Hand-over note after the visit to a caravan hire company

The customer hires out equipment to caravan owners from its own depots, and repairs it there at its own cost. It wants a portable, radio-controlled caravan mover on two rubber tracks. One person parks a caravan with it where a car can't turn. Volume is 1,500 a year. This is a middle-priced product: repair cost counts as much as purchase price.

What it must do:
- Tow a 1,500 kg caravan up a 10% slope at 8 m/min or more, and carry up to 300 kg of nose weight.
- Turn freely under the drawbar, through a full circle.
- Stop and hold the caravan on that slope when the key is released, the radio link is lost or the power fails.
- Work for half an hour of mixed manoeuvring on one charge. Users swap the battery without tools.
- Weigh no more than 25 kg, since one person lifts it.
- Fit a locker 450 mm long, 500 mm wide and 350 mm high, ready for use.
- Live outdoors on gravel, paving and wet grass, sealed to IP54.
- Let depot staff change wearing parts with hand tools.

What it must fit:
- The drawbar bracket already in use takes a flat plate 68 mm wide and 5 mm thick, with its top 295 mm above the ground. It also takes a second leaf, 10 mm below the plate. A 9 mm pin, 53 mm behind the swivel axis, locks both. The bracket holds the plate level and can take a tilting moment.
- The customer's taller towers slip over a 25 mm post and must still fit.

Handset and charger are separate orders.

Our works builds small electric vehicles. There is one welding bench, so welding must stay short, and our plastic moulds have to open straight, without side slides.

---

**What the slope and the nose weight ask**

The slope takes 1,500 × 9.81 × 0.0995 ≈ 1,465 N. Rolling resistance at 2% adds 295 N, so the pull is 1,760 N at the plate, 295 mm up. With 300 kg on the tower and 21.6 kg of own weight, the tracks press down with 3,155 N. The ground must therefore give a friction coefficient of 0.56.

**Design decisions**

1. **Track length: 260 mm between axles.** The locker would allow about 314 mm. Scrubbing a track round takes roughly friction × weight × length / 4: 144 N m at 260 mm and a coefficient of 0.7, but 173 N m at 314 mm. The shorter track is also lighter. The tracks stand 274 mm apart and steer by their difference in speed, so no steering gear is needed.

2. **The tower stands inside the track's length, 69 mm behind the front axle.** Pulling forward, the full nose weight keeps the mover down. Pulling astern, the moment is 1,760 × 0.295 = 519 N m, against about 230 N m from nose weight and own weight. The bracket must take the other 290 N m. A tower at mid-length would cut that to about 110 N m, but would need the bracket's help pulling forward too.

3. **Gearmotors across the frame, with a chain to the wheel.** Each wheel needs 880 N × 54.2 mm = 48 N m. A gearmotor in the drive wheel would save the chain, but its output bearing, rated for 800 N, would carry up to half of the 3,155 N on the tracks. Instead, each 93:1 gearmotor lies across its track frame with its tail in the body. It gives 25 N m at 78 rpm, and an 11:25 tooth chain brings that to about 55.5 N m. Both tracks then pull 2 × 55.5 / 0.0542 = 2,050 N.

4. **An outer bearing for the motor shaft.** The chain pulls 25 N m / 16.9 mm = 1,480 N, while the gearbox is rated for 800 N of side load. A 6901 bearing in the frame's outer wall takes about half, which leaves some 730 N. At the 75 N m wheel peak the gearbox sees about 970 N for short spells.

5. **Spring-applied brakes.** A worm gear could hold the load, but would waste much of a small battery. A 0.5 N m brake on each motor's tail holds 0.5 × 93 × 25/11, just over 105 N m, at the wheel, where the slope asks 40. It closes whenever its coil loses power. The latching power button cuts both coils and the main relay without the controller.

6. **Wheels on dead axles.** Each aluminium hub runs on two sealed 6004 bearings on a 20 mm steel axle. Three moulded acetal wheel sections slide over its four keys. Steel arms hold the axle in channels of the track frame, and one M8 bolt clamps each pair. The idler arms slide about 10.5 mm, enough to slip a track on, then are levered out to their slots' ends.

7. **Tracks with a cord ply.** Natural rubber, 140 mm wide, has 33 rows of 12 mm lugs. An aramid ply carries the pull. Two inner ribs run between the wheel sections and take the side force of a turn. Three acetal rollers a side support the lower run, in lanes without teeth.

8. **One extrusion as body.** A welded sheet frame would fill our single welding bench. A 308 mm length of 6063-T6 gives deck, wings, tray slots, tower channel and T-slots in one section. The track frames are 168 mm lengths of a second section, in 6061-T6.

9. **A plain swivel.** It turns slowly, so a greased 34 mm journal in a bronze bush is enough; rolling bearings would need better sealing. The post above is 25 mm, as the customer's towers require. Its neck sees 1,760 N × 94.5 mm = 166 N m, which is 110 MPa in a 24.9 mm section. Hardened 42CrMo4 resists wear at the journal.

10. **A bolted tower foot.** Six M5 screws clamp a steel foot plate under the deck's lips. The pull's 224 N m loads a corner screw with about 1,400 N and the nose weight adds 490 N, against 5,000 N of preload.

11. **Lithium cells.** Fourteen 18650 cells, seven in series, give 25.9 V and 5 Ah and weigh 0.63 kg. Lead-acid of that capacity would weigh over 3 kg. Two parallel cells supply 50 A; the motors draw 28 A rated and 38 A at their limit. The pack slides out through the rear cap after one thumb screw.

**How the pieces are made**

- Body, track frames and hubs: extruded, sawn and machined. The section does most of the shaping.
- Arms, hangers, guards, tray, tower plates: laser-cut; the tray and track guides are also bent.
- Wheel sections, side covers, caps, panels, battery shells: injection-moulded with draft. Their openings lie along the draw or on the parting line, so no mould needs side slides. The two battery shells are alike and share one mould. Covers, caps and panels are ASA, for sunlight.
- Axles, socket, bush, stem, collar, rollers: turned. The axles' bearing seats and the stem's journal are ground.
- Tracks: cured round their cord on a collapsible drum, with mould segments all round to free the lugs.
- Tower: collar, tube, plate and tab are the only arc-welded assembly, with about 290 mm of weld.
- Bought: gearmotors with brakes, 06B chains, bearings, cells, protection board, connectors, switch and pins.

**Leads**

Motor, brake and thermistor leads stay inside the body and its front cap. They run under the tray and up round its front edge to keyed plugs on the control board. Nothing electric crosses the swivel. The aerial leaves through a grommet and lies under the left wing.

**Assembly**

1. Pin the nut bars in the body's T-slots; clamp the tower foot in the deck.
2. Build each track frame with motor, wheels, chain, rollers and hanger.
3. Bolt the frames on, the motors' tails entering through rubber seals.
4. Slip on the tracks, lever out the idlers and tighten the arm bolts.
5. Fit guides and side covers.
6. Slide in the tray with its board, join the plugs and close the caps.
7. Fit stem, tower and battery.

**Service at the depot**

A track comes off after one side cover, two guides and the idler's bolt. To remove a whole drive unit, first take off its track, open the front cap and unplug the leads, then undo three M8 bolts and two M5 screws. To change the 40 A fuse, take out the battery, open the front cap, unplug the leads and draw the tray forward.

Spare hubs and rollers come with bearings fitted, the tower's socket with its bush, and gearmotors with bracket, sprocket and bearing, at a higher price.

**Check against the brief**

- Pull for 1,500 kg on 10%: to be tested with a heavy nose, missed with a light one. The drive is rated for 2,050 N against 1,760 N, but track losses come out of that margin, and grip depends on the ground. On wet grass, which commonly gives less than 0.56, the full slope is missed; the customer must say what slope it needs there.
- Speed: met by calculation. At 24 V, 78 rpm × 11/25 × 0.34 m = 11.7 m/min; near 21 V it is about 9.9, against the 8 asked.
- Nose weight of 300 kg: shown for the deck screws only; with the full pull, one sees about 1,890 N of its 5,000 N preload. The deck's lips, the T-slots and the arms have still to be worked out.
- Full turn under the drawbar: met on the level. The swivel has no stop, and scrubbing round asks 144 / 0.274 ≈ 525 N of each track. Missed while towing up the full slope: one track would need 880 + 525 = 1,405 N, just over its peak of 75 / 0.0542 ≈ 1,380 N. More torque wouldn't help, since at a coefficient of 0.7 a track grips with only 0.7 × 3,155 / 2 ≈ 1,104 N. On the slope the caravan's parking brake must stay on while the mover turns, so that the tracks only have to scrub.
- Hold on the slope: met by the brakes, 105 N m against 40 at each wheel; grip is to be tested. With a light nose it is missed: at a coefficient of 0.7, the tower must carry 1,465 / (0.7 × 9.81) - 21.6 ≈ 192 kg. A spring-applied actuator on the drawbar must hold the caravan's own parking brake on, and free it only while the mover signals by radio that it is towing, not turning on the spot; its force and its own battery have to be worked out.
- Half an hour: to be tested. It allows a mean of 10 A; at full rated pull the pack lasts 5 Ah / 28 A, under 11 minutes.
- Battery swap without tools: met, with one thumb screw and a plug that parts as the pack slides out.
- Mass: 21.6 kg is the budget. A sum of the pieces suggests nearer 23.4 kg. Both are under 25 kg; to be weighed.
- Locker: met, at 396 × 445 × 305 mm with the pin in, within 450 × 500 × 350 mm.
- IP54: to be tested.
- Bracket and 25 mm post: the fit is met, with a 68 × 5 mm plate at 295 mm, a leaf 10 mm below it, a 9 mm pin 53 mm behind the axis and a 24.9 mm post. The plate's strength astern isn't shown: at peak torque the tracks can use their full grip of 2 × 1,104 N, and the bracket then takes 2,208 × 0.295 - 230 ≈ 421 N m. If the plate bears only at its ends, the pin's end also carries nose weight: (421 + 2,943 × 0.087) / 0.154 ≈ 4,400 N, which bends the 28 × 5 mm ear, 25 mm in, to about 940 MPa. The plate is cut from S700MC, which yields at 700 MPa and softens beside a weld, so it would fail. The customer must show where the bracket bears; if only there, the ear must be widened. The welded plate is still to be tested.
- Hand-tool repair: met. Bearings, the tower's bush and gearmotors involve press fits, so the depot changes them as spares with these already fitted. The 40 A fuse plugs into a holder on the board, since a soldered one would need an iron.
- Price and repair cost: not costed; both have to be worked out before release.

**Weak spots that stay open**

- Grip depends on nose weight. At a coefficient of 0.7, the full slope needs about 235 kg on the tower; a lighter nose means a gentler slope. Will the customer accept that? Ballast would break the 25 kg limit.
- Pulling hard astern relies on the bracket's hold, and so does the full pull ahead with less than about 260 kg on the tower. Does the bracket take 421 N m? The customer has to tell us.
- Covers and finger guards clear hard ground by only 17 mm, and by 5 mm where the lugs sink in. If they catch on gravel, their lower edges must be cut higher.
- The gearbox bearing is over its side rating at peak torque. Unless its maker allows 970 N for short spells, the controller must limit each wheel to about 60 N m; its life needs a test too.

The model that follows doesn't have the parking-brake actuator. It can't be released without it, nor before the plate's bearing in the bracket is settled and the welded plate is tested.

design.py (build123d, millimetres) builds the pieces and their assembly, and ends with product, the parts list, where each made piece names the folder of its shop programs. Its other words: bodies: what moves as one, the first standing still; joins: how the copies of a body hold; joints: a tree, each at 0 in the pose drawn; after: joints that move first; holds_by: the pair that keeps a setting, or hand, or load; flexible: thin and springy; couples: gears, screws, belts and cables; rolls: how it runs on the floor; cables: drawn only; order: each copy with the way it comes from, and how far; show: about six seconds of the product at work; comes_out: pulls right out; along: threaded on before the wire is fixed; carries: the load of its use; yearly: how many are made in a year; spec: the ratings, loads, sizes and flows of such a product; drives: what moves each axis; tools: tool points with their payload. Part 1 of 3:

FILE: design.py
"""Radio-controlled caravan mover on two rubber tracks: tows 1,500 kg and carries 300 kg on its tower.

The tower end (-x) is the front, so the left track lies at -y. Sizes in y are counted from the middle outward.
"""
import functools
import math

from build123d import *


SIDES = (-1, 1)  # left, right
ENDS = (1, -1)  # rear (driven), front
UP = (Align.CENTER, Align.CENTER, Align.MIN)
DOWN = (Align.CENTER, Align.CENTER, Align.MAX)
DRAFT = 1  # degrees, on mouldings
CLEAR = {3: 3.4, 4: 4.5, 5: 5.5, 6: 6.6, 8: 9}  # clearance holes

# Tracks
AXLE_X, AXLE_Z = 130, 68
TRACK_Y, TRACK_W = 137, 140
BAND_IN, CORD_R, BAND_OUT = 52, 54.2, 56  # radii round a wheel
CORD_T, CORD_W = 1.2, 134  # the ply that carries the pull, under 1.6 of rubber on the running side
CORD_STOPS, CORD_STOP_D = 3, 2  # the mould's pins that set the ply's edge leave holes in the track's inboard edge
RIB_H, RIB_ROOT, RIB_TIP = 3.5, 5, 3.5  # two inner ribs run between the wheel sections and take the side force of a turn
BOW, BOW_ANGLE = 6.5, 30  # the slack upper run stands higher, and leaves the wheels so many degrees early
LUGS = 33  # rows
LUG_H, LUG_ROOT, LUG_TIP = 12, 13, 6
LUG_BEVEL = (7, 3.5)  # along and down, at each end of a row
NOTCH_PITCH, NOTCH_STAGGER, NOTCH_TOP, NOTCH_FOOT, NOTCH_DEEP = 31, 8, 12, 6, 11  # three notches in a row
TOOTH_H, TOOTH_ROOT, TOOTH_TIP = 2.5, 6.5, 4  # two inner teeth to a lug

# Body: one extrusion with deck, wings, tower channel, tray slots and T-slots
BODY_L, BODY_Y, BODY_WALL = 308, 57, 2.5
FLOOR_Z, ROOF_Z, ROOF_T, DECK_Z = 38.5, 161, 4, 173
THICK_Z, THICK_WALL = 130, 6  # the upper wall
BLIND_RIB, BLIND_THREAD = (11.5, 7.4), (7.5, 9)  # a rib keeps the hanger's threads blind; depths of thread and core hole
WING_FROM, WING_Y, WING_R, WING_T, WING_Z = 45, 95, 71, 3.2, 148
GROOVES, GROOVE_FIRST, GROOVE_STEP, GROOVE_D = 6, 19.5, 4.2, 1.6  # angles on the wing's arc
LIP_Y, LIP_T, CHANNEL_Y, CHANNEL_WALL = 35, 5.5, 46, 4
TEE_BACK, TEE_LIP, TEE_PLAY, TEE_RELIEF = 44, 3, 0.4, 3.5  # T-slots for the nut bars, relieved behind the bolts' tips
PORTS = ((51.5, 159), (49.5, 46))  # y, z of the screw ports
PORT_CORE, PORT_R, PORT_SLIT, PORT_DEEP, PORT_DRILL = 3.3, 4.8, 1.8, 14, 15.4
GROMMET_X, GROMMET_Z, GROMMET_HOLE, GROMMET_D, GROMMET_LIP, GROMMET_GRIP = -146, 144.5, 10, 13, 1.5, 0.4
AERIAL_D, AERIAL_OUT, AERIAL_RISE, AERIAL_L = 3, 10, (30, 11), 80  # a whip leaves the left wall and lies under the wing
NUT_BAR = (134, 14, 8)
DOWEL_X, DOWEL_D, DOWEL_L = 28, 4, 24  # a spring pin places the nut bar in its slot, and the hanger on the body
RAIL_Y, RAIL_T, RAIL_Z = 36.3, 2, 148  # two rails lead the battery onto its plug

# Track frames and what they carry
HANGER_T, HANGER_X, HANGER_TOP, HANGER_EAR_Z = 5, (-82, 97), 146, 112
HANGER_SCREWS, HANGER_SCREW_Z = (-43, 55), 135  # into the body
HANGER_FIX, HANGER_FIX_Z = (-64, -44, 44, 64), 103  # into the frame
HANGER_WINDOW, HANGER_BORE, HANGER_RECESS = (30, 46), 56, 70  # behind each arm bolt; round the motor, and for its seal
FRAME_L, FRAME_Z0, FRAME_Z1, FRAME_TOP = 168, 21, 116, 6.5
FRAME_IN, FRAME_OUT, STRIP_Y, STRIP_Z = BODY_Y + HANGER_T, 203, 208, 102
FRAME_ROOM = (75, 193)  # between the walls
FRAME_WEB, FRAME_WALL, FRAME_GUSSET = (4.5, 4.5), (7, 5), 4  # inner and outer: the floors of the arms' channels, and the walls above them
FRAME_HAUNCH, FRAME_THREAD = 6, (12, 15)  # a haunch beside the outer wall takes the M4 threads; their depth, and that of their core holes
RELIEF_X, RELIEF_Z, RELIEF_R = 76, (42, 100), 6  # the walls are cut back beside the wheels
ARM_W, ARM_PLAY, ARM_CORNER, ARM_WINDOW = 41, 0.6, 10, (30, 22)
FRONT_SLOT, REAR_SLOT = (-10, -0.5), (0.5, 4)  # ends' centres, outward from the bolt: the slots' ends square the idler and set the track, and bear the chain's pull
OUTER_ARM, INNER_ARM = (122, 30, 5), (88, 22, 8)  # tail, nose, thickness
ARM_IN, ARM_OUT = FRAME_ROOM[0] - FRAME_WEB[0], FRAME_ROOM[1] + FRAME_WEB[1]  # where the arms lie on the frame
BOLT_X, ROLLER_Z = 57, 31
ROLLER_X = (-BOLT_X, 0, BOLT_X)
SPACER_D, SPACER_BORE, SPACER_CHAMFER, SPACER_L = 20, 10, 1, FRAME_ROOM[1] - FRAME_ROOM[0]
TUBE_D, TUBE_BORE, TUBE_CHAMFER, TUBE_L = 15, 9, 0.5, FRAME_OUT - FRAME_ROOM[0]  # it goes in through the outer wall
TUBE_PILOT, TUBE_PILOT_L, TUBE_PLAY = 12, 6, 0.1  # and stands in the inner wall
ROLLER_D, ROLLER_BORE, ROLLER_L, ROLLER_CHAMFER, ROLLER_PLAY = 30, 16, 95, 0.5, 0.8
ROLLER_SHIM_D, ROLLER_SHIM_T = 21, 0.5  # DIN 988: bears on the inboard bearing's inner ring, and keeps what turns off the wall
ROLLER_Y, ROLLER_TREAD, ROLLER_WAIST, ROLLER_PRESS = FRAME_ROOM[0] + ROLLER_SHIM_T, 18, 21, 0.1  # the waist clears the track's teeth and ribs
LANES = [(y - 1, y + ROLLER_TREAD + 1) for y in (ROLLER_Y, ROLLER_Y + ROLLER_L - ROLLER_TREAD)]  # the treads run where the track has no teeth
SLEEVE_D, SLEEVE_BORE, SLEEVE_Y = 18, 15.3, ROLLER_Y + ROLLER_L + ROLLER_PLAY / 2  # keeps a roller in its lanes, and turns under the chain's slack run
SLEEVE_L = FRAME_ROOM[1] - ROLLER_PLAY / 2 - SLEEVE_Y

# Wheels
CIRCLIPS = {20: (1.2, 19, 1.3, 2.6, 4), 50: (2, 47, 2.15, 5.1, 6.9)}  # DIN 471: thickness, groove, its width, ring width, lug
HUB_BEARING, ROLLER_BEARING, SHAFT_BEARING = (20, 42, 12, 27), (15, 24, 5, 17.9), (12, 24, 6, 15.8)  # 6004, 6802, 6901: bore, outside, width, inner ring
BEARING_BORE, BEARING_D, BEARING_W, _ = HUB_BEARING
BEARING_SEAT = BEARING_D - 0.02  # N7, for C3 bearings: the outer ring turns under load, and aluminium grows with heat
AXLE_L, AXLE_END_D, AXLE_END_L, AXLE_WAIST_D, AXLE_WAIST_L, AXLE_TAPER = 147, 19.95, 10, 15, 94, 8
END_PLAY = 0.6
AXLE_CLIPS = ARM_OUT + OUTER_ARM[2] - ARM_IN + INNER_ARM[2] + END_PLAY  # between its two circlips
AXLE_Y = (ARM_OUT + OUTER_ARM[2] + ARM_IN - INNER_ARM[2]) / 2
SHIM_D, SHIM_T = 28, 2
HUB_D, HUB_BORE, HUB_L, HUB_Y = 50, 39, ARM_OUT - ARM_IN - 2 * SHIM_T - END_PLAY, (ARM_IN + ARM_OUT) / 2
HUB_KEY_W, HUB_KEY_R, HUB_KEY_FILLET = 10, 32.5, 3  # four keys drive the wheels, and take the sprocket's screws in their ends
WHEELS, WHEEL_L, WHEEL_BOSS, WHEEL_WALL, WHEEL_PLAY, WHEEL_DRAFT = 3, 33, 6, 3, 0.25, 0.6
WHEEL_NOTCHES, WHEEL_RIM_R, WHEEL_FLUTE, WHEEL_RIBS, WHEEL_RIB = 26, 46, 1.8, (0, 2, 4, 6, 7, 9, 11), 2.2  # a rib under every second notch at least
WHEEL_HOLE_R, WHEEL_HOLE_D, WHEEL_MARK_D = 40.5, 6.5, 10

# Drive: braked gearmotor 93:1 with its tail inside the body, then a 3/8 inch chain (ISO 606 06B) 25:11 along the frame's outer wall
CHAIN_PITCH, CHAIN_LINKS, CHAIN_ROLLER, CHAIN_INSIDE, CHAIN_PIN, CHAIN_W, CHAIN_H = 9.525, 46, 6.35, 5.72, 3.28, 13.5, 8.26
CHAIN_CLIP = (15, 6.5, 0.8, 3.3)  # the connecting link's spring clip, and the most that its pins stand out: it faces the outer wall
WHEEL_TEETH, MOTOR_TEETH, SPROCKET_T, SPROCKET_SEAT, SPROCKET_LEAD = 25, 11, 5, 3.3, (4, 1)  # the teeth taper toward their tips
SPROCKET_Y, SPROCKET_BORE, SPROCKET_PLAY, SPROCKET_PCD, SPROCKET_THREAD = 179, 47, 0.08, 56, (13, 16)
WHEEL_Y = SPROCKET_Y - END_PLAY / 2 - WHEELS * WHEEL_L
STACK = (WHEEL_Y - END_PLAY / 2, SPROCKET_Y)  # the faces that keep the wheels on a hub
MOTOR_X, MOTOR_Y, MOTOR_Z = -1.3, 168.5, 76  # the gearbox's face; the centres leave the chain 2.5% of sag
GEARBOX_D, GEARBOX_L, MOTOR_D, MOTOR_L, MOTOR_BOSS, MOTOR_PCD = 56, 62, 52, 80, 28, 44
BRUSHES_L, BRAKE_D, BRAKE_L = 12, 46, 25  # brush holder and brake are thinner, so that their leads pass the wall beside them
MOTOR_HOLE, MOTOR_SEAL, MOTOR_WINDOW = 56, (51, 66), (73, 58, 8)  # in the body's wall, on it, and in the frame's inner wall
SHAFT_D, SHAFT_SHOULDER, KEY_W, KEY_L, KEY_SUNK = 12, 2.5, 4, 18, 2.5
KEYWAY_W, KEYWAY_TO = KEY_W + 0.06, SHAFT_D / 2 + KEY_W - KEY_SUNK + 0.3  # in the hub: DIN 6885, D10
PINION_Y, PINION_L, PINION_HUB, PINION_NOSE = MOTOR_Y + SHAFT_SHOULDER, 20, 22, (17, 1)  # its nose meets the inner ring of a bearing in the outer wall
SHAFT_OUT = SHAFT_SHOULDER + PINION_L + SHAFT_BEARING[2]
BRACKET, BRACKET_H, BRACKET_LEG, BRACKET_LEG_AT = (70, 48, 5), FRAME_ROOM[1] - MOTOR_Y, (12, 24), (29, -1)  # the rear leg stands between the chain's runs
BRACKET_SCREWS, BRACKET_THREAD = [(i * BRACKET_LEG_AT[0], BRACKET_LEG_AT[1] + j * 6) for i in (-1, 1) for j in (-1, 1)], (13.5, 16.5)
SHIELD_T, SHIELD_R, SHIELD_BACK, SHIELD_BORE, SHIELD_SCREWS = 2, 51, 36, 32, ((-22, -13), (-22, 13))  # finger guard, about an axle

# Side covers and track guides
COVER_X, COVER_R, COVER_WALL, COVER_H = 127.5, 51, 2.2, 14.5
COVER_RIM, DOME_R, DOME_MID, CROWN_R = (4, 5.5), 40.5, (30, 11.7), 17  # the rim's height outside and inside
INSET_R, INSET_DEEP = 15, 1.6
COVER_SCREW, COVER_WELL, COVER_SEAT, COVER_RING = 41, 10.5, 2.5, 6.5
GUIDE_X, GUIDE_BOX, GUIDE_BOX_H = 71.5, (33, 11), 7
GUIDE_T, GUIDE_R, GUIDE_TOP, GUIDE_NECK, GUIDE_FOOT = 2, 3, 146, 14, 25
GUIDE_BEND, GUIDE_WING, GUIDE_WING_Z, GUIDE_FLARE = 7.5, 6, 120.5, 35
GUIDE_SCREW, GUIDE_SCREW_Z = 6.5, AXLE_Z + COVER_SCREW

# End caps, counted from their back face
GASKET_T, GASKET_SHUT, GASKET_W = 1.5, 1.2, 6.5
FOAM_T, FOAM_SHUT, PANEL_STOP_D = 3, 2, 9.6  # the battery's door seals on soft foam, 45 N in all
CAP_X, CAP_WALL, CAP_PROUD = BODY_L / 2 + GASKET_SHUT, 2.5, 0.5
CAP_DEEP, CAP_R, CAP_APEX = 34, 130, 105  # the face is an arc about y
CAP_WING_Z, CAP_WING_PROUD, CAP_TIP, CAP_SWEEP = 146, 1.3, 8, 24
CAP_WELL, CAP_SEAT, CAP_EDGE = 10, 3, 1.5
SCOOP_Z, SCOOP_H, SCOOP_FROM, SCOOP_DEEP = 127, 22, 6, 5
FENCE_TOP, DRAINS, DRAIN = 171, 4, (16, 4)
CAP_LINES, CAP_LINE = (48, 57, 66), (64, 1.6, 0.7)
SEAL_T, SEAL_SHUT = 1, 0.8  # rubber washers under switch, lamp and socket
PANEL_X, PANEL_W, PANEL_Z, PANEL_T = 18, 85, (90, 160.5), 3  # PANEL_X: its seat
WINDOW_W, WINDOW_Z = 74, (105, 155)
PANEL_SCREW_Z, INSERT_L, INSERT_HOLE = 97.5, 6, (5, 9.5)
NOSE_W, NOSE_L, NOSE_H = 22, 36, 5  # the bulge at the top of each panel
BUTTON_AT, LAMP_AT, CHARGE_AT = (-22, 120), (22, 120), (11.5, 119)  # y, z
DOOR_RIB, DOOR_RIB_Y = (1.8, 39, 10), 20.8  # two ribs reach into the pack and keep the door's top on its foam
DOOR_BOSS, DOOR_WELL, RETAINER = 3, (5.9, 5.5), (2.8, 6, 0.5)  # a washer pressed into a well keeps the thumb screw, which is also the knob to pull the battery by
THUMB_L, THUMB_THREAD = 13, 4.5
LENS_Z, LENS, LENS_X, LENS_SLOT = 76.5, (52, 11, 4), 27, (44, 5)
LAMP_BOARD, LAMP_BOARD_X, LAMP_SCREW_Y, LAMP_LEADS, LEAD_PITCH = (76, 14), 19, 33, 22, 4.2

# Battery, tray and control board
PCB_T = 1.6
TRAY_Z, TRAY_T, TRAY_R, TRAY_PLAY, TRAY_RIB = 103.5, 2, 2, 0.2, (4, 2.4)
TRAY_TONGUE, TRAY_FORK, TRAY_FORK_Y = 80, 12, 21.5  # stops against the caps: leads come up between and beside the two at the front
PACK_L, PACK_W, PACK_H, PACK_WALL = 190, 72, 48, 2.2
PACK_X, PACK_Z = CAP_X + PANEL_X + FOAM_SHUT, TRAY_Z + TRAY_T + PACK_H / 2  # its outer end, and its middle
CELL_D, CELL_L, CELL_PITCH, CELL_FIRST, SERIES, LINK_T, LINK_TAB = 18.4, 65, 18.8, 31, 7, 0.3, 10.5
PACK_SCREWS, PACK_SCREW_Y, SHELL_SEAT, SHELL_BOSS, PACK_NUT_Y, CRADLE_Y, PACK_RIB = (15, 175), 26, 3, 11, 28, 18, 1.6
NUT_PAD, PACK_NUT, PACK_MOUTH = (4.9, 25.3, 5.5), (3, 5.5, 2.4), 22.9  # each shell has half a pocket for the door's two nuts
GUARD, GUARD_AT, CHARGE_FUSE = (8, 60, 43.4), 160, (2.7, 6.1, 2.7)  # the cells' protection board, and the fuse on its charge port
XT60, XT60_FLANGE, XT60_SCREW, XT60_NOSE, XT60_SPARE = (15.6, 8.2), (30, 12, 2), 12.5, 8, 1  # the door shuts before the plug bottoms
TAB_X, TAB_W, TAB_H = PACK_X - PACK_L - XT60_NOSE - XT60_SPARE - 1, 44, 34  # the tray's tab carries the battery's plug
BOARD, BOARD_X, BOARD_HOLES, STANDOFF_D, STANDOFF_L = (112, 96), -96, (102, 86), 4.2, 6
BOARD_Z = TRAY_Z + STANDOFF_L
PAD, PAD_AT = (32, 18, 4.5), (-10, 33)  # a soft pad under each bridge leads its heat into the tray
SUPPLY_AT, XT60_PIN, FUSE_AT, AERIAL_AT = (47, 6), 3.6, (38, 20), (43.5, -41)
FUSE_PITCH, FUSE_SLOT = 9.3, (6, 2)  # an ATO blade fuse, ISO 8820-3, in a holder
FUSE_HOLDER, FUSE_BODY, FUSE_BLADE = (21, 8, 9), (19.1, 5.1, 11.8), (5.2, 0.65, 7)
# The sockets stand along the board's front edge, where a finger reaches them: length, width and height, then the height with the plug in
PLUGS = {"Motor": (10.2, 5.2, 8, 15), "Brake": (12.4, 5.75, 7, 9.8), "Lamp": (9.9, 5.75, 7, 9.8), "Panel": (14.9, 5.75, 7, 9.8)}
PLUG_AT = {"Motor": (-46, 32.5), "Brake": (-46, 10), "Lamp": (-40, 42.5), "Panel": (-38, 0)}  # mirrored across the board
PLUG_WALL, PLUG_FLOOR, PIN_PITCH = 0.8, 2, 2.5

# Tower
TOWER_X, SOCKET_TOP, PLATE_TOP = -61, 212, 295
FOOT, FOOT_DRAIN = (104, 2 * CHANNEL_Y - 0.8, 6), 8
FOOT_SCREW_X, FOOT_SCREW_Y = 40, 41  # six screws clamp the plate to the deck's lips
SOCKET_D, SOCKET_BORE, SOCKET_PCD, SOCKET_THREAD = 60, 38, 49, 16
SOCKET_Z = DECK_Z - LIP_T
FOOT_Z = SOCKET_Z - FOOT[2]
KEEPER_Z, KEEPERS, KEEPER_L, KEEPER_OFF, DOG_D, DOG_L = 204.5, (-90, 0, 90), 16, 1.5, 7, 5  # dog-point screws over the journal keep the stem in
THRUST_T, BUSH_PRESS, BUSH_TOP = 3, 0.06, 199
STEM_Z = SOCKET_Z + THRUST_T
STEM_D, STEM_PLAY, STEM_TOP, STEM_FLAT = 25, 0.12, 254, (10, 8.4)  # the lock screw's flat lies on the side, where the pull doesn't bend it
JOURNAL_D, NECK_W, NECK_R, SLINGER_D, SLINGER_T, SLINGER_R = 34, 8, 2, 37.6, 2.5, 1.2  # a greased journal, and a flange that keeps grit from it
COLLAR_Z, LOCK_Z, SEAM_Z, SEAM_D, SEAM_H, COLLAR_TOP, COLLAR_VENT = 216, 221.5, 230.5, 53.5, 3, 260, 16
TOWER_D, TOWER_WALL = 52, 5
PLATE_T, PLATE_W, PLATE_NOSE, NOSE_R, TAPER_X, SHOULDER_X, VENT_D = 5, 68, 87, 22, -28, 42, 7
WELD_LEG, FRONT_WELD, REAR_WELD = 5, 60, 110  # the beads under plate and tab, and their arcs
PIN_X, PIN_HOLE, EAR_R = 53, 9.5, 14
PIN_TAB_Z, PIN_TAB_W, PIN_TAB_FROM = 275, 52, 11
PIN_D, PIN_L, PIN_HEAD, PIN_HEAD_H, PIN_EYE, RING_D, RING_WIRE = 9, 45, 15, 10, 6, 50, 2.5
PIN_YAW, RING_SWING = 15, 5.2

# Screw heads: diameter, height, key
BUTTON_HEAD = {3: (5.7, 1.65, 2), 4: (7.6, 2.2, 2.5), 5: (9.5, 2.75, 3)}
SUNK_HEAD = {5: (11.2, 3.1, 3), 6: (13.44, 3.72, 4)}
WASHER = {5: (5.3, 10, 1), 8: (8.4, 16, 1.6)}  # bore, outside, thickness
NYLON_WASHER = {3: (3.2, 7, 0.5), 4: (4.3, 9, 0.8)}


def at(origin, z=(0, 0, 1), x=None):
    """A place, with the piece's z and x turned the given ways."""
    return Location(Plane(origin, x_dir=x or ((0, 1, 0) if z[0] else (1, 0, 0)), z_dir=z))


def span(x0, x1, y0, y1, mode=Mode.ADD):
    """A rectangle between these edges, in the open sketch."""
    return Polygon((x0, y0), (x1, y0), (x1, y1), (x0, y1), align=None, mode=mode)


def ahead(degrees):
    """The direction in the upright plane, at this angle above +x."""
    return (math.cos(math.radians(degrees)), 0, math.sin(math.radians(degrees)))


# ---------------------------------------------------------------- tracks and wheels

EASE = BOW / (1 - math.cos(math.radians(BOW_ANGLE)))  # how much wider than a wheel the bow's two arcs are
TOP_X = AXLE_X - EASE * math.sin(math.radians(BOW_ANGLE))
WRAP, LIFT = CORD_R * math.radians(180 - BOW_ANGLE), (CORD_R + EASE) * math.radians(BOW_ANGLE)
RUNS = ((2 * AXLE_X, 0), (WRAP, CORD_R), (LIFT, CORD_R + EASE), (2 * TOP_X, 0), (LIFT, CORD_R + EASE), (WRAP, CORD_R))  # length, radius
LUG_PITCH = sum(length for length, _ in RUNS) / LUGS
FIRST_LUG = AXLE_X - 4.75 * LUG_PITCH  # behind the front axle; the teeth then lie alike about the middle


def on_track(way):
    """The cord line's point and heading, this far along from under the front axle."""
    point, heading = Vector(-AXLE_X, -CORD_R), 0
    for length, radius in RUNS:
        step = max(min(way, length), 0)
        turn = step / radius if radius else 0
        chord = 2 * radius * math.sin(turn / 2) if radius else step
        point += Vector(chord, 0).rotate(Axis.Z, math.degrees(heading + turn / 2))
        heading, way = heading + turn, way - length
    return Location(point, math.degrees(heading))


def wheel_angle(end):
    """Where the notch points that holds the tooth at this end of the track."""
    apex = 2 * AXLE_X + CORD_R * math.pi / 2 if end > 0 else LUGS * LUG_PITCH - CORD_R * math.pi / 2
    tooth = FIRST_LUG + round((apex - FIRST_LUG) / (LUG_PITCH / 2)) * LUG_PITCH / 2
    return (0 if end > 0 else 180) + math.degrees((tooth - apex) / CORD_R)


def track_outline(radius):
    """The loop that lies at this radius round the wheels."""
    off = Vector(AXLE_X, 0) + Vector(0, radius).rotate(Axis.Z, -BOW_ANGLE)
    with BuildSketch() as loop:
        with BuildLine():
            Line((0, -radius), (AXLE_X, -radius))
            ThreePointArc((AXLE_X, -radius), (AXLE_X + radius, 0), off)
            RadiusArc(off, (TOP_X, radius + BOW), -(radius + EASE))
            Line((TOP_X, radius + BOW), (0, radius + BOW))
            mirror(about=Plane.YZ)
        make_face()
    return loop.sketch


def lug_row(stagger):
    """One row of lugs standing on -y, with its ends bevelled and three notches."""
    foot, tip, half, sunk = CORD_R - BAND_OUT, CORD_R - BAND_OUT - LUG_H, TRACK_W / 2, 1
    root = LUG_ROOT / 2 + (LUG_ROOT - LUG_TIP) / 2 * sunk / LUG_H
    with BuildPart() as row:
        with BuildSketch():
            Polygon((-root, foot + sunk), (-LUG_TIP / 2, tip), (LUG_TIP / 2, tip), (root, foot + sunk), align=None)
        extrude(amount=half, both=True)
        with BuildSketch(Plane.YZ):
            for way in (-1, 1):
                Polygon((tip, way * (half - LUG_BEVEL[0])), (tip, way * half), (tip + LUG_BEVEL[1], way * half), align=None)
            with Locations(*[(tip, stagger + k * NOTCH_PITCH) for k in (-1, 0, 1)]):
                Polygon((0, -NOTCH_TOP / 2), (NOTCH_DEEP, -NOTCH_FOOT / 2), (NOTCH_DEEP, NOTCH_FOOT / 2), (0, NOTCH_TOP / 2), align=None)
        extrude(amount=LUG_ROOT, both=True, mode=Mode.SUBTRACT)
    return row.part


@functools.cache
def make_track_cord():
    loop = track_outline(CORD_R + CORD_T / 2) - track_outline(CORD_R - CORD_T / 2)
    with BuildPart() as ply:
        extrude(loop, amount=CORD_W / 2, both=True)
    return ply.part


def cord_stops():
    with BuildPart() as pins:
        with Locations(*[on_track(FIRST_LUG + k * LUG_PITCH * LUGS / CORD_STOPS) * Pos(0, 0, -CORD_W / 2) for k in range(CORD_STOPS)]):
            Cylinder(CORD_STOP_D / 2, (TRACK_W - CORD_W) / 2, align=DOWN)
    return pins.part


def track_rib():
    """One inner rib, all round the loop."""
    path, root = track_outline(BAND_IN + 0.2).wires()[0], BAND_IN + 0.2
    with BuildPart() as rib:
        with BuildSketch(Plane.YZ):
            Polygon((-root, -RIB_ROOT / 2), (RIB_H - BAND_IN, -RIB_TIP / 2), (RIB_H - BAND_IN, RIB_TIP / 2), (-root, RIB_ROOT / 2), align=None)
        sweep(path=path)
    return rib.part


@functools.cache
def make_track():
    """Its z points outward."""
    rows = [lug_row(k * NOTCH_STAGGER) for k in (-1, 0, 1)]
    root, sunk = CORD_R - BAND_IN, 0.5
    wide = TOOTH_ROOT / 2 + (TOOTH_ROOT - TOOTH_TIP) / 2 * sunk / TOOTH_H
    band, rib, cord, stops = track_outline(BAND_OUT) - track_outline(BAND_IN), track_rib(), make_track_cord(), cord_stops()
    ends = [-TRACK_W / 2, *[y - TRACK_Y for lane in LANES for y in lane], TRACK_W / 2]
    with BuildSketch() as teeth:
        with Locations(*[on_track(FIRST_LUG + k * LUG_PITCH / 2) for k in range(2 * LUGS)]):
            Polygon((-wide, root - sunk), (wide, root - sunk), (TOOTH_TIP / 2, root + TOOTH_H), (-TOOTH_TIP / 2, root + TOOTH_H), align=None)
    with BuildPart() as track:
        extrude(band, amount=TRACK_W / 2, both=True)
        for start, end in zip(ends[::2], ends[1::2]):
            extrude(Pos(0, 0, start) * teeth.sketch, amount=end - start, dir=(0, 0, 1))
        add([on_track(FIRST_LUG + k * LUG_PITCH) * rows[k % len(rows)] for k in range(LUGS)])
        add([Pos(0, 0, WHEEL_Y + k * WHEEL_L - WHEEL_BOSS / 2 - TRACK_Y) * rib for k in range(1, WHEELS)])
        add(cord, mode=Mode.SUBTRACT)
        add(stops, mode=Mode.SUBTRACT)
    return track.part


@functools.cache
def wheel_outside():
    """The notched drum with its boss, solid."""
    high, play, lean = WHEEL_L - WHEEL_BOSS, 0.3, math.tan(math.radians(WHEEL_DRAFT))
    floor, boss = BAND_IN - TOOTH_H - play, HUB_D / 2 + WHEEL_WALL + 0.4
    with BuildPart() as drum:
        Cone(BAND_IN, BAND_IN - high * lean, high, align=UP)
        with BuildSketch(Plane.XY.offset(high)):
            with PolarLocations(floor - play, WHEEL_NOTCHES):
                Polygon((0, -TOOTH_TIP / 2 - play), (2 * TOOTH_H, TOOTH_TIP / 2 - TOOTH_ROOT - play), (2 * TOOTH_H, TOOTH_ROOT - TOOTH_TIP / 2 + play), (0, TOOTH_TIP / 2 + play), align=None)
        extrude(amount=-high, taper=WHEEL_DRAFT, mode=Mode.SUBTRACT)
        with Locations((0, 0, high)):
            Cone(boss, boss - WHEEL_BOSS * lean, WHEEL_BOSS, align=UP)
            with PolarLocations(WHEEL_HOLE_R + 2, 2):
                Cylinder(WHEEL_MARK_D / 2, 0.5, align=DOWN, mode=Mode.SUBTRACT)
    return drum.part


def hub_shapes(play):
    """A hub's circle and its two pairs of keys, grown by this much."""
    return [Circle(HUB_D / 2 + play), *[RectangleRounded(2 * (HUB_KEY_R + play), HUB_KEY_W + 2 * play, HUB_KEY_FILLET + play, rotation=angle) for angle in (0, 90)]]


@functools.cache
def make_wheel():
    web, lean, step = WHEEL_L - WHEEL_BOSS - WHEEL_WALL, math.tan(math.radians(WHEEL_DRAFT)), 360 / WHEEL_NOTCHES
    drum, hub, bore = wheel_outside(), hub_shapes(WHEEL_WALL + 0.4), hub_shapes(WHEEL_PLAY + WHEEL_L * lean)
    with BuildPart() as room:
        Cone(WHEEL_RIM_R, WHEEL_RIM_R - web * lean, web, align=UP)
        with BuildSketch():  # a flute behind each land keeps the rim's wall even
            with PolarLocations(WHEEL_RIM_R, WHEEL_NOTCHES, step / 2):
                Circle(WHEEL_FLUTE)
        extrude(amount=web, taper=WHEEL_DRAFT)
        for k in WHEEL_RIBS:
            with BuildSketch(Plane.XY.offset(web)):
                Rectangle(2 * BAND_IN, WHEEL_RIB, rotation=k * step)
            extrude(amount=-web, taper=WHEEL_DRAFT, mode=Mode.SUBTRACT)
    with BuildPart() as wheel:
        add(drum)
        add(room.part, mode=Mode.SUBTRACT)
        for shape in hub:
            extrude(Pos(0, 0, web) * shape, amount=-web, taper=WHEEL_DRAFT)
        for shape in bore:
            extrude(shape, amount=WHEEL_L, taper=WHEEL_DRAFT, mode=Mode.SUBTRACT)
        with Locations((0, 0, web)), PolarLocations(WHEEL_HOLE_R, 2, 90):
            Cylinder(WHEEL_HOLE_D / 2, WHEEL_WALL, align=UP, mode=Mode.SUBTRACT)
    return wheel.part


def hub_section():
    return Sketch() + hub_shapes(0) - Circle(HUB_BORE / 2)


def hub(driven):
    """An extruded tube with four keys, bored for its bearings. The wheels lie between two circlips, or a circlip and the sprocket."""
    _, groove, slot, _, _ = CIRCLIPS[HUB_D]
    section, beyond = hub_section(), HUB_KEY_R + 1
    with BuildPart() as tube:
        extrude(section, amount=HUB_L / 2, both=True)
        with BuildSketch(Plane.XZ):
            for way, face in ((1, STACK[1] - HUB_Y), (-1, HUB_Y - STACK[0])):
                end, seat, spigot = way * HUB_L / 2, way * (HUB_L / 2 - BEARING_W), driven and way > 0
                r = (SPROCKET_BORE - SPROCKET_PLAY if spigot else HUB_D) / 2
                foot = [(r, face)] if spigot else [(r, way * (face + slot)), (groove / 2, way * (face + slot)), (groove / 2, way * face)]
                Polygon((r - 0.5, end), (r, end - way * 0.5), *foot, (beyond, way * face), (beyond, end), align=None)
                Polygon((0, end), (0, seat), (BEARING_SEAT / 2, seat), (BEARING_SEAT / 2, end - way * 0.5), (BEARING_SEAT / 2 + 0.5, end), align=None)
        revolve(axis=Axis.Z, mode=Mode.SUBTRACT)
        if driven:
            with Locations((0, 0, SPROCKET_Y - HUB_Y)), PolarLocations(SPROCKET_PCD / 2, 4):
                Cylinder(2.5, SPROCKET_THREAD[0], align=DOWN, mode=Mode.SUBTRACT)
                Cylinder(2.1, SPROCKET_THREAD[1], align=DOWN, mode=Mode.SUBTRACT)
    return tube.part


def make_drive_hub():
    return hub(driven=True)


def make_idler_hub():
    return hub(driven=False)


def make_axle():
    _, groove, slot, _, _ = CIRCLIPS[BEARING_BORE]
    end, clip, seat, waist, r = AXLE_L / 2, AXLE_CLIPS / 2, AXLE_L / 2 - AXLE_END_L, AXLE_WAIST_L / 2, AXLE_END_D / 2
    with BuildPart() as axle:
        with BuildSketch(Plane.XZ):
            Polygon((0, 0), (AXLE_WAIST_D / 2, 0), (AXLE_WAIST_D / 2, waist - AXLE_TAPER), (BEARING_BORE / 2, waist), (BEARING_BORE / 2, seat - 1), (r, seat), (r, clip), (groove / 2, clip),
                    (groove / 2, clip + slot), (r, clip + slot), (r, end - 0.5), (r - 0.5, end), (0, end), align=None)
        revolve(axis=Axis.Z)
        mirror(about=Plane.XY)
    return axle.part


def arm(tail, nose, thick, bolt_hole):
    with BuildPart() as plate:
        with BuildSketch() as flat:
            span(-tail, nose, -ARM_W / 2, ARM_W / 2)
            chamfer(flat.vertices().group_by(Axis.X)[-1], ARM_CORNER)
            fillet(flat.vertices(), 2)
            Circle(BEARING_BORE / 2, mode=Mode.SUBTRACT)
            with Locations((BOLT_X - AXLE_X, 0)):
                Circle(bolt_hole / 2, mode=Mode.SUBTRACT)
        extrude(amount=thick)
    return plate.part


def make_outer_arm():
    return arm(*OUTER_ARM, CLEAR[8])


def make_inner_arm():
    plain = arm(*INNER_ARM, 8)  # tapped M8: one bolt clamps both arms
    with BuildPart() as plate:
        add(plain)
        with BuildSketch():
            with Locations((BOLT_X - AXLE_X + ARM_WINDOW[0], 0)):
                RectangleRounded(*ARM_WINDOW, 8)
            with Locations(*SHIELD_SCREWS):
                Circle(2)
        extrude(amount=INNER_ARM[2], mode=Mode.SUBTRACT)
    return plate.part


def make_finger_guard():
    """Closes the track's loop under the end cap, so that no finger reaches a wheel's nip; y is up."""
    with BuildPart() as guard:
        with BuildSketch() as flat:
            Circle(SHIELD_R)
            span(-SHIELD_BACK, 0, -SHIELD_R, 0)
            span(-SHIELD_BACK, SHIELD_R, -SHIELD_R, ARM_W / 2, Mode.INTERSECT)
            fillet(flat.vertices().filter_by(lambda v: abs(v.X) > 1 and abs(v.Y) > 1), 3)
            Circle(SHIELD_BORE / 2, mode=Mode.SUBTRACT)
            with Locations(*SHIELD_SCREWS):
                Circle(CLEAR[4] / 2, mode=Mode.SUBTRACT)
        extrude(amount=SHIELD_T)
    return guard.part


# ---------------------------------------------------------------- track frames

def frame_section():
    """An inverted U across the track, with a channel for the arms in each wall; x is the product's y."""
    inner, outer = FRAME_ROOM
    low, high, under = AXLE_Z - (ARM_W + ARM_PLAY) / 2, AXLE_Z + (ARM_W + ARM_PLAY) / 2, FRAME_Z1 - FRAME_TOP
    near, far, gusset = FRAME_IN + FRAME_WALL[0], FRAME_OUT - FRAME_WALL[1], FRAME_GUSSET
    with BuildSketch() as section:
        Polygon((FRAME_IN, FRAME_Z0), (inner, FRAME_Z0), (inner, high + 3), (near, high + 6), (near, under - gusset), (near + gusset, under),
                (far - FRAME_HAUNCH - gusset, under), (far - FRAME_HAUNCH, under - gusset), (far, under - gusset), (far, high + 6), (outer, high + 3), (outer, FRAME_Z0),
                (FRAME_OUT, FRAME_Z0), (FRAME_OUT, STRIP_Z), (STRIP_Y, STRIP_Z), (STRIP_Y, FRAME_Z1), (FRAME_IN, FRAME_Z1), align=None)
        span(FRAME_IN, ARM_IN, low, high, Mode.SUBTRACT)
        span(ARM_OUT, FRAME_OUT, low, high, Mode.SUBTRACT)
        span(FRAME_OUT - 3, FRAME_OUT, low - 7.3, low - 3.3, Mode.SUBTRACT)
        span(FRAME_OUT - 1, FRAME_OUT, high + 3, high + 4.5, Mode.SUBTRACT)
    return section.sketch


FRAME_M4 = ([(k * COVER_SCREW, FRAME_OUT, AXLE_Z - COVER_SCREW) for k in (-1, 1)] + [(k * COVER_SCREW, STRIP_Y, AXLE_Z + COVER_SCREW) for k in (-1, 1)]
            + [(k * GUIDE_X + j * GUIDE_SCREW, STRIP_Y, GUIDE_SCREW_Z) for k in (-1, 1) for j in (-1, 1)])  # for cover and guides


def arm_slots(rear):
    """Middle and length of the two tensioning slots, in a frame whose driven end lies toward rear."""
    return [(way * (BOLT_X + sum(ends) / 2), ends[1] - ends[0]) for way, ends in ((rear, REAR_SLOT), (-rear, FRONT_SLOT))]


def track_frame(rear):
    section = frame_section()
    with BuildPart() as frame:
        extrude(Plane.YZ * section, amount=FRAME_L / 2, both=True, dir=(1, 0, 0))
        with BuildSketch(Plane.XZ):
            with Locations(*[(k * (RELIEF_X + 20), sum(RELIEF_Z) / 2) for k in (-1, 1)]):
                RectangleRounded(40, RELIEF_Z[1] - RELIEF_Z[0], RELIEF_R)
            for x, travel in arm_slots(rear):
                with Locations((x, AXLE_Z)):
                    SlotCenterToCenter(travel, CLEAR[8])
        extrude(amount=-STRIP_Y, mode=Mode.SUBTRACT)
        with Locations(*[at((x, FRAME_ROOM[0], ROLLER_Z), (0, 1, 0)) for x in ROLLER_X]):
            Cylinder((TUBE_D + TUBE_PLAY) / 2, TUBE_L, align=UP, mode=Mode.SUBTRACT)
            Cylinder(TUBE_PILOT / 2, FRAME_ROOM[0] - FRAME_IN, align=DOWN, mode=Mode.SUBTRACT)
        with BuildSketch(Plane.XZ):  # the gearmotor goes in through the inner wall
            with Locations((rear * MOTOR_X, MOTOR_Z)):
                RectangleRounded(*MOTOR_WINDOW)
        extrude(amount=-FRAME_ROOM[0], mode=Mode.SUBTRACT)
        with Locations(at((rear * MOTOR_X, ARM_OUT, MOTOR_Z), (0, 1, 0))):
            Hole(SHAFT_BEARING[1] / 2, FRAME_WEB[1])
        with Locations(*[at(p, (0, 1, 0)) for p in FRAME_M4]):
            Cylinder(2, FRAME_THREAD[0], align=DOWN, mode=Mode.SUBTRACT)
            Cylinder(1.65, FRAME_THREAD[1], align=DOWN, mode=Mode.SUBTRACT)
        with Locations(*[at((x, FRAME_IN, HANGER_FIX_Z), (0, -1, 0)) for x in HANGER_FIX]):
            Cylinder(2.5, FRAME_WALL[0] + 1, align=DOWN, mode=Mode.SUBTRACT)
        with Locations(*[at((rear * MOTOR_X + x, ARM_OUT, MOTOR_Z + z), (0, 1, 0)) for x, z in BRACKET_SCREWS]):
            CounterSinkHole(CLEAR[5] / 2, SUNK_HEAD[5][0] / 2, FRAME_WEB[1], 90)
    return frame.part


def make_left_track_frame():
    return track_frame(-1)


def make_right_track_frame():
    return track_frame(1)


def make_hanger():
    """Its top face lies on the body."""
    with BuildPart() as hanger:
        with BuildSketch() as flat:
            span(HANGER_X[0], -HANGER_X[0], FRAME_Z0, HANGER_EAR_Z)
            span(*HANGER_X, HANGER_EAR_Z, HANGER_TOP)
            fillet(flat.vertices(), 3)
            with Locations((-BOLT_X, AXLE_Z), (BOLT_X, AXLE_Z)):
                RectangleRounded(*HANGER_WINDOW, 8, mode=Mode.SUBTRACT)
            with Locations((0, MOTOR_Z)):
                Circle(HANGER_BORE / 2, mode=Mode.SUBTRACT)
            with Locations((-DOWEL_X, ROLLER_Z)):
                Circle(CLEAR[DOWEL_D] / 2, mode=Mode.SUBTRACT)
            with Locations(*[(x, ROLLER_Z) for x in ROLLER_X]):
                Circle(CLEAR[8] / 2, mode=Mode.SUBTRACT)
            with Locations(*[(x, HANGER_SCREW_Z) for x in HANGER_SCREWS]):
                Circle(CLEAR[5] / 2, mode=Mode.SUBTRACT)
        extrude(amount=HANGER_T)
        with Locations((0, MOTOR_Z, HANGER_T)):
            Cylinder(HANGER_RECESS / 2, GASKET_SHUT, align=DOWN, mode=Mode.SUBTRACT)
        with Locations(*[(x, HANGER_FIX_Z, HANGER_T) for x in HANGER_FIX]):
            CounterSinkHole(CLEAR[5] / 2, SUNK_HEAD[5][0] / 2, HANGER_T, 90)
    return hanger.part


def make_nut_bar():
    with BuildPart() as bar:
        Box(*NUT_BAR, align=DOWN)
        with Locations(*[(x, 0) for x in ROLLER_X]):
            Hole(4)
        with Locations((DOWEL_X, 0)):
            Hole(DOWEL_D / 2)
    return bar.part


def make_tie_tube():
    """The roller's axle; its bolt clamps it on the shoulder at z = 0."""
    with BuildPart() as tube:
        Cylinder(TUBE_D / 2, TUBE_L, align=UP)
        chamfer(tube.edges().filter_by(GeomType.CIRCLE), TUBE_CHAMFER / 2)
        Cylinder((TUBE_PILOT - TUBE_PLAY) / 2, TUBE_PILOT_L, align=DOWN)
        chamfer(tube.edges().sort_by(Axis.Z)[0], TUBE_CHAMFER)
        Hole(TUBE_BORE / 2)
    return tube.part


def make_roller():
    seat, deep, lead = (ROLLER_BEARING[1] - ROLLER_PRESS) / 2, ROLLER_BEARING[2], ROLLER_CHAMFER
    with BuildPart() as roller:
        Cylinder(ROLLER_D / 2, ROLLER_L, align=UP)
        chamfer(roller.edges().filter_by(GeomType.CIRCLE), lead)
        Hole(ROLLER_BORE / 2)
        with BuildSketch(Plane.XZ):
            span(ROLLER_WAIST / 2, ROLLER_D, ROLLER_TREAD, ROLLER_L - ROLLER_TREAD)
            for end, way in ((0, 1), (ROLLER_L, -1)):  # a bearing's seat, relieved behind its inner ring
                Polygon((0, end), (seat + lead, end), (seat, end + way * lead), (seat, end + way * deep), (seat - 2, end + way * deep), (seat - 2, end + way * (deep + 1)), (0, end + way * (deep + 1)), align=None)
        revolve(axis=Axis.Z, mode=Mode.SUBTRACT)
    return roller.part


def make_roller_sleeve():
    with BuildPart() as sleeve:
        Cylinder(SLEEVE_D / 2, SLEEVE_L, align=UP)
        Hole(SLEEVE_BORE / 2)
    return sleeve.part


def make_spacer():
    """Carries an arm bolt's clamping force from wall to wall."""
    with BuildPart() as tube:
        Cylinder(SPACER_D / 2, SPACER_L, align=UP)
        chamfer(tube.edges().filter_by(GeomType.CIRCLE), SPACER_CHAMFER)
        Hole(SPACER_BORE / 2)
    return tube.part


# ---------------------------------------------------------------- drive

def pitch_radius(teeth):
    return CHAIN_PITCH / 2 / math.sin(math.pi / teeth)


def tip_radius(teeth):
    return pitch_radius(teeth) + 0.3 * CHAIN_ROLLER


def sprocket_outline(teeth):
    """Teeth to ISO 606, with a gap on +x."""
    p, flank, seat = pitch_radius(teeth), 0.12 * CHAIN_ROLLER * (teeth + 2), 70 - 45 / teeth
    way, tip = Vector(-1, 0).rotate(Axis.Z, -seat), tip_radius(teeth)
    start, centre = Vector(p, 0) + way * SPROCKET_SEAT, Vector(p, 0) + way * (SPROCKET_SEAT + flank)
    angle = math.degrees(math.atan2(centre.Y, centre.X) - math.acos((centre.length ** 2 + tip ** 2 - flank ** 2) / (2 * centre.length * tip)))
    top, flip = Vector(tip, 0).rotate(Axis.Z, angle), lambda v: Vector(v.X, -v.Y)
    with BuildLine() as tooth:
        RadiusArc(flip(top), flip(start), -flank)
        ThreePointArc(flip(start), (p - SPROCKET_SEAT, 0), start)
        RadiusArc(start, top, -flank)
        RadiusArc(top, Vector(tip, 0).rotate(Axis.Z, 360 / teeth - angle), -tip)
    return Face(Wire([edge.rotate(Axis.Z, 360 * k / teeth) for k in range(teeth) for edge in tooth.edges()]))


def toothed_plate(teeth):
    """The teeth are tapered on both sides, to lead into the chain."""
    flat, tip, (long, deep) = sprocket_outline(teeth), tip_radius(teeth), SPROCKET_LEAD
    with BuildPart() as plate:
        extrude(flat, amount=SPROCKET_T, dir=(0, 0, 1))
        with BuildSketch(Plane.XZ):
            for face, way in ((0, 1), (SPROCKET_T, -1)):
                Polygon((tip - long, face), (tip + long, face), (tip + long, face + 2 * way * deep), align=None)
        revolve(axis=Axis.Z, mode=Mode.SUBTRACT)
    return plate.part


def make_wheel_sprocket():
    plate = toothed_plate(WHEEL_TEETH)
    with BuildPart() as sprocket:
        add(plate)
        Hole(SPROCKET_BORE / 2)
        with PolarLocations(SPROCKET_PCD / 2, 4):
            Hole(CLEAR[5] / 2)
    return sprocket.part


def make_motor_sprocket():
    plate, hub_l = toothed_plate(MOTOR_TEETH), PINION_L - PINION_NOSE[1]
    with BuildPart() as sprocket:
        Cylinder(PINION_HUB / 2, hub_l, align=UP)
        Cylinder(PINION_NOSE[0] / 2, PINION_L, align=UP)
        add(Pos(0, 0, SPROCKET_Y - PINION_Y) * plate)
        with BuildSketch():
            Circle(SHAFT_D / 2)
            span(0, KEYWAY_TO, -KEYWAY_W / 2, KEYWAY_W / 2)
        extrude(amount=PINION_L, mode=Mode.SUBTRACT)
    return sprocket.part


@functools.cache
def chain_pins():
    """The pins about the drive wheel's axis, with the runs drawn straight, and the angle of a gap in the motor's sprocket."""
    motor, big, small = Vector(MOTOR_X - AXLE_X, MOTOR_Z - AXLE_Z), pitch_radius(WHEEL_TEETH), pitch_radius(MOTOR_TEETH)
    line, half = math.degrees(math.atan2(motor.Y, motor.X)), math.degrees(math.acos((big - small) / motor.length))
    wrap, turn = WHEEL_TEETH * (1 - half / 180), MOTOR_TEETH * half / 180  # in pitches
    run, start = (CHAIN_LINKS - wrap - turn) / 2, line + half
    polar = lambda radius, angle: Vector(radius, 0).rotate(Axis.Z, angle)
    between = lambda a, b, part: a + (b - a) * part
    pins = []
    for k in range(CHAIN_LINKS):
        s = k + (wheel_angle(1) - start) * WHEEL_TEETH / 360 % 1
        if s < wrap:
            pins.append(polar(big, start + s * 360 / WHEEL_TEETH))
        elif s < wrap + run:
            pins.append(between(polar(big, line - half), motor + polar(small, line - half), (s - wrap) / run))
        elif s < wrap + run + turn:
            gap = line - half + (s - wrap - run) * 360 / MOTOR_TEETH
            pins.append(motor + polar(small, gap))
        else:
            pins.append(between(motor + polar(small, start), polar(big, start), (s - wrap - run - turn) / run))
    return pins, gap


def chain_links():
    pins = chain_pins()[0]
    return [Location((a + b) / 2, math.degrees(math.atan2(b.Y - a.Y, b.X - a.X))) for a, b in zip(pins, pins[1:] + pins[:1])]


def make_chain():
    pins, links, plate = chain_pins()[0], chain_links(), 1.3
    with BuildPart() as chain:
        for first, face in ((0, CHAIN_INSIDE / 2), (1, CHAIN_INSIDE / 2 + plate + 0.15)):  # inner, then outer plates
            with BuildSketch(Plane.XY.offset(face), Plane.XY.offset(-face - plate)):
                with Locations(*links[first::2]):
                    SlotCenterToCenter(CHAIN_PITCH, CHAIN_H)
            extrude(amount=plate)
        for across, wide in ((CHAIN_ROLLER, CHAIN_INSIDE), (CHAIN_PIN, CHAIN_W)):
            with Locations(*pins):
                Cylinder(across / 2, wide)
    return chain.part


def make_chain_clip():
    """The long ends of the connecting link's two pins, with their spring clip."""
    with BuildPart() as clip:
        with BuildSketch():
            SlotOverall(*CHAIN_CLIP[:2])
        extrude(amount=CHAIN_CLIP[2])
        with GridLocations(CHAIN_PITCH, 0, 2, 1):
            Cylinder(CHAIN_PIN / 2, CHAIN_CLIP[3], align=UP)
    return clip.part


def make_motor_bracket():
    """The gearbox's face lies on z = 0, and the legs' ends on the frame's outer wall; y is up."""
    with BuildPart() as bracket:
        Box(*BRACKET, align=UP)
        with Locations(*[(k * BRACKET_LEG_AT[0], BRACKET_LEG_AT[1]) for k in (-1, 1)]):
            Box(*BRACKET_LEG, BRACKET_H, align=UP)
        Hole(MOTOR_BOSS / 2 + 0.05)
        with Locations((0, 0, BRACKET[2])), PolarLocations(MOTOR_PCD / 2, 4, 45):
            CounterSinkHole(CLEAR[5] / 2, SUNK_HEAD[5][0] / 2, BRACKET[2], 90)
        with Locations(*[(x, y, BRACKET_H) for x, y in BRACKET_SCREWS]):
            Cylinder(2.5, BRACKET_THREAD[0], align=DOWN, mode=Mode.SUBTRACT)
            Cylinder(2.1, BRACKET_THREAD[1], align=DOWN, mode=Mode.SUBTRACT)
    return bracket.part


def make_gearmotor():
    with BuildPart() as motor:
        Cylinder(GEARBOX_D / 2, GEARBOX_L, align=DOWN)
        chamfer(motor.edges().sort_by(Axis.Z)[-1], 1)
        Cylinder(MOTOR_D / 2, GEARBOX_L + MOTOR_L - BRUSHES_L, align=DOWN)
        chamfer(motor.edges().sort_by(Axis.Z)[0], 1.5)  # leads into the seal
        Cylinder(BRAKE_D / 2, GEARBOX_L + MOTOR_L, align=DOWN)
        Cylinder(MOTOR_BOSS / 2, 2, align=UP)  # pilot, with the shaft's lip seal
        with BuildSketch(Plane.XZ):  # joints of cover and ring gear
            for z in (-11, 3 - GEARBOX_L):
                span(GEARBOX_D / 2 - 0.4, GEARBOX_D, z, z + 0.5)
        revolve(axis=Axis.Z, mode=Mode.SUBTRACT)
        with PolarLocations(MOTOR_PCD / 2, 4, 45):
            Cylinder(2.5, 10, align=DOWN, mode=Mode.SUBTRACT)
        Cylinder(SHAFT_D / 2 + 1.55, 40, mode=Mode.SUBTRACT)
    return motor.part

def make_motor_brake():
    """Springs close it on the motor's shaft, and its coil opens it."""
    with BuildPart() as brake:
        Cylinder(BRAKE_D / 2, BRAKE_L, align=DOWN)
        chamfer(brake.edges().sort_by(Axis.Z)[0], 1.5)
        with BuildSketch(Plane.XZ):  # the gap at its armature
            span(BRAKE_D / 2 - 2, BRAKE_D, -6, -5)
        revolve(axis=Axis.Z, mode=Mode.SUBTRACT)
    return brake.part


def make_motor_seal():
    """The hanger squeezes it on the body's wall, and its bore grips the motor's can."""
    return make_ring(*MOTOR_SEAL, GASKET_T)


def make_gearmotor_shaft():
    with BuildPart() as shaft:
        with BuildSketch(Plane.XZ):
            Polygon((0, -19.9), (SHAFT_D / 2 + 1.5, -19.9), (SHAFT_D / 2 + 1.5, SHAFT_SHOULDER), (SHAFT_D / 2, SHAFT_SHOULDER), (SHAFT_D / 2, SHAFT_OUT - 0.5), (SHAFT_D / 2 - 0.5, SHAFT_OUT), (0, SHAFT_OUT), align=None)
        revolve(axis=Axis.Z)
        with BuildSketch(Plane.XY.offset(SHAFT_SHOULDER)):
            span(SHAFT_D / 2 - KEY_SUNK, SHAFT_D, -KEY_W / 2, KEY_W / 2)
        extrude(amount=KEY_L, mode=Mode.SUBTRACT)
    return shaft.part


def make_key():
    with BuildPart() as key:
        Box(KEY_W, KEY_W, KEY_L, align=(Align.MIN, Align.CENTER, Align.MIN))  # DIN 6885 B
    return key.part


# ---------------------------------------------------------------- side covers and guides

COVER_SCREWS = [(i * COVER_SCREW, j * COVER_SCREW) for j in (1, -1) for i in (-1, 1)]


@functools.cache
def cover_form(wall):
    """The cover as a solid; with a wall, the room inside it."""
    lean = math.tan(math.radians(3))
    rim, mid = COVER_R - wall, Vector(DOME_MID) - Vector(0.37, 0.93) * wall
    with BuildSketch(Plane.YZ) as half:
        with BuildLine():
            Polyline((DOME_R - 0.4 * wall, COVER_RIM[1] - wall), (rim - lean * COVER_RIM[0], COVER_RIM[0] - 0.85 * wall), (rim, 0), (0, 0), (0, COVER_H - INSET_DEEP - wall),
                     (INSET_R + 0.2 * wall, COVER_H - INSET_DEEP - wall), (CROWN_R + 0.1 * wall, COVER_H - wall))
            ThreePointArc((CROWN_R + 0.1 * wall, COVER_H - wall), mid, (DOME_R - 0.4 * wall, COVER_RIM[1] - wall))
        make_face()
        if not wall:
            fillet(half.vertices().filter_by(lambda v: v.X > DOME_R + 1 and v.Y > 1), 1.5)
    whole = half.sketch + mirror(half.sketch, Plane.XZ)
    with BuildPart() as form:
        revolve(Pos(COVER_X, 0) * half.sketch, Axis((COVER_X, 0, 0), (0, 0, -1)), 180)
        extrude(whole, amount=COVER_X, dir=(1, 0, 0))
        mirror(about=Plane.YZ)
        with BuildSketch():  # boxes over the guides' feet
            with Locations(*[(k * GUIDE_X, COVER_R - GUIDE_BOX[1] / 2 - wall + 0.2) for k in (-1, 1)]):
                RectangleRounded(GUIDE_BOX[0] - 2 * wall, GUIDE_BOX[1], 1)
        extrude(amount=GUIDE_BOX_H - wall, taper=2)
        with Locations(*COVER_SCREWS):
            if wall:
                Cone(COVER_WELL / 2 + wall - 0.3, COVER_WELL / 2 + wall + 0.1, COVER_H, align=UP, mode=Mode.SUBTRACT)
            else:
                Cone(COVER_WELL / 2 + COVER_WALL + 0.4, COVER_WELL / 2 + COVER_WALL - 0.4, COVER_RING, align=UP)
        if not wall:
            with Locations(*[(x, y, COVER_SEAT) for x, y in COVER_SCREWS]):
                Cone(COVER_WELL / 2 - 0.2, COVER_WELL / 2 + 0.2, COVER_H, align=UP, mode=Mode.SUBTRACT)
    return form.part


@functools.cache
def make_side_cover():
    outside, room, post = cover_form(0), cover_form(COVER_WALL), STRIP_Y - FRAME_OUT
    with BuildPart() as cover:
        add(outside)
        add(room, mode=Mode.SUBTRACT)
        with Locations(*[(x, y, -post) for x, y in COVER_SCREWS if y < 0]):  # posts down to the frame's lower strip
            Cone(4.1, 4.3, post, align=UP)
        with Locations(*[(x, y, COVER_SEAT) for x, y in COVER_SCREWS]):
            Cone(CLEAR[4] / 2 + 0.15, CLEAR[4] / 2, COVER_SEAT + post, align=DOWN, mode=Mode.SUBTRACT)
        with Locations(*[(k * GUIDE_X, COVER_R) for k in (-1, 1)]):
            Box(GUIDE_NECK + 2, 4 * COVER_WALL, GUIDE_T + 0.3, align=UP, mode=Mode.SUBTRACT)
    return cover.part


def guide_foot():
    """The part of a guide that lies on the frame's top strip; y is up, from its screws."""
    low, shoulder, wing = (z - GUIDE_SCREW_Z for z in (STRIP_Z, FRAME_Z1 - 1, GUIDE_WING_Z))
    with BuildSketch() as foot:
        span(-GUIDE_FOOT / 2, GUIDE_FOOT / 2, low, shoulder)
        fillet(foot.vertices(), 1.5)
        span(-GUIDE_NECK / 2, GUIDE_NECK / 2, shoulder, wing)
        with Locations((-GUIDE_SCREW, 0), (GUIDE_SCREW, 0)):
            Circle(CLEAR[4] / 2, mode=Mode.SUBTRACT)
    return foot.sketch


def make_track_guide():
    foot, way = guide_foot(), Vector(GUIDE_WING, 0).rotate(Axis.Z, GUIDE_FLARE)
    inner, outer = (Vector(GUIDE_BEND, GUIDE_T + GUIDE_R) + Vector(0, -r).rotate(Axis.Z, GUIDE_FLARE) for r in (GUIDE_R, GUIDE_R + GUIDE_T))
    with BuildPart() as guide:
        with BuildSketch(Plane.XZ.offset(GUIDE_SCREW_Z - GUIDE_WING_Z)):
            with BuildLine():
                RadiusArc((GUIDE_BEND, 0), outer, -GUIDE_R - GUIDE_T)
                Polyline(outer, outer + way, inner + way, inner)
                RadiusArc(inner, (GUIDE_BEND, GUIDE_T), GUIDE_R)
                Polyline((GUIDE_BEND, GUIDE_T), (0, GUIDE_T), (0, 0), (GUIDE_BEND, 0))
            make_face()
        extrude(amount=GUIDE_TOP - GUIDE_WING_Z, dir=(0, 1, 0))
        mirror(about=Plane.YZ)
        extrude(foot, amount=GUIDE_T)
    return guide.part

# ---------------------------------------------------------------- body and end caps

WING_CENTRE = (WING_FROM, DECK_Z - WING_R)
TEE_OUTSIDE = TEE_BACK - TEE_RELIEF - BODY_WALL
FOOT_MIDDLE, FOOT_CORNERS = ([(x, side * FOOT_SCREW_Y) for x in xs for side in SIDES] for xs in ((0,), (-FOOT_SCREW_X, FOOT_SCREW_X)))
BOTH_PORTS = [(side * y, z) for y, z in PORTS for side in SIDES]
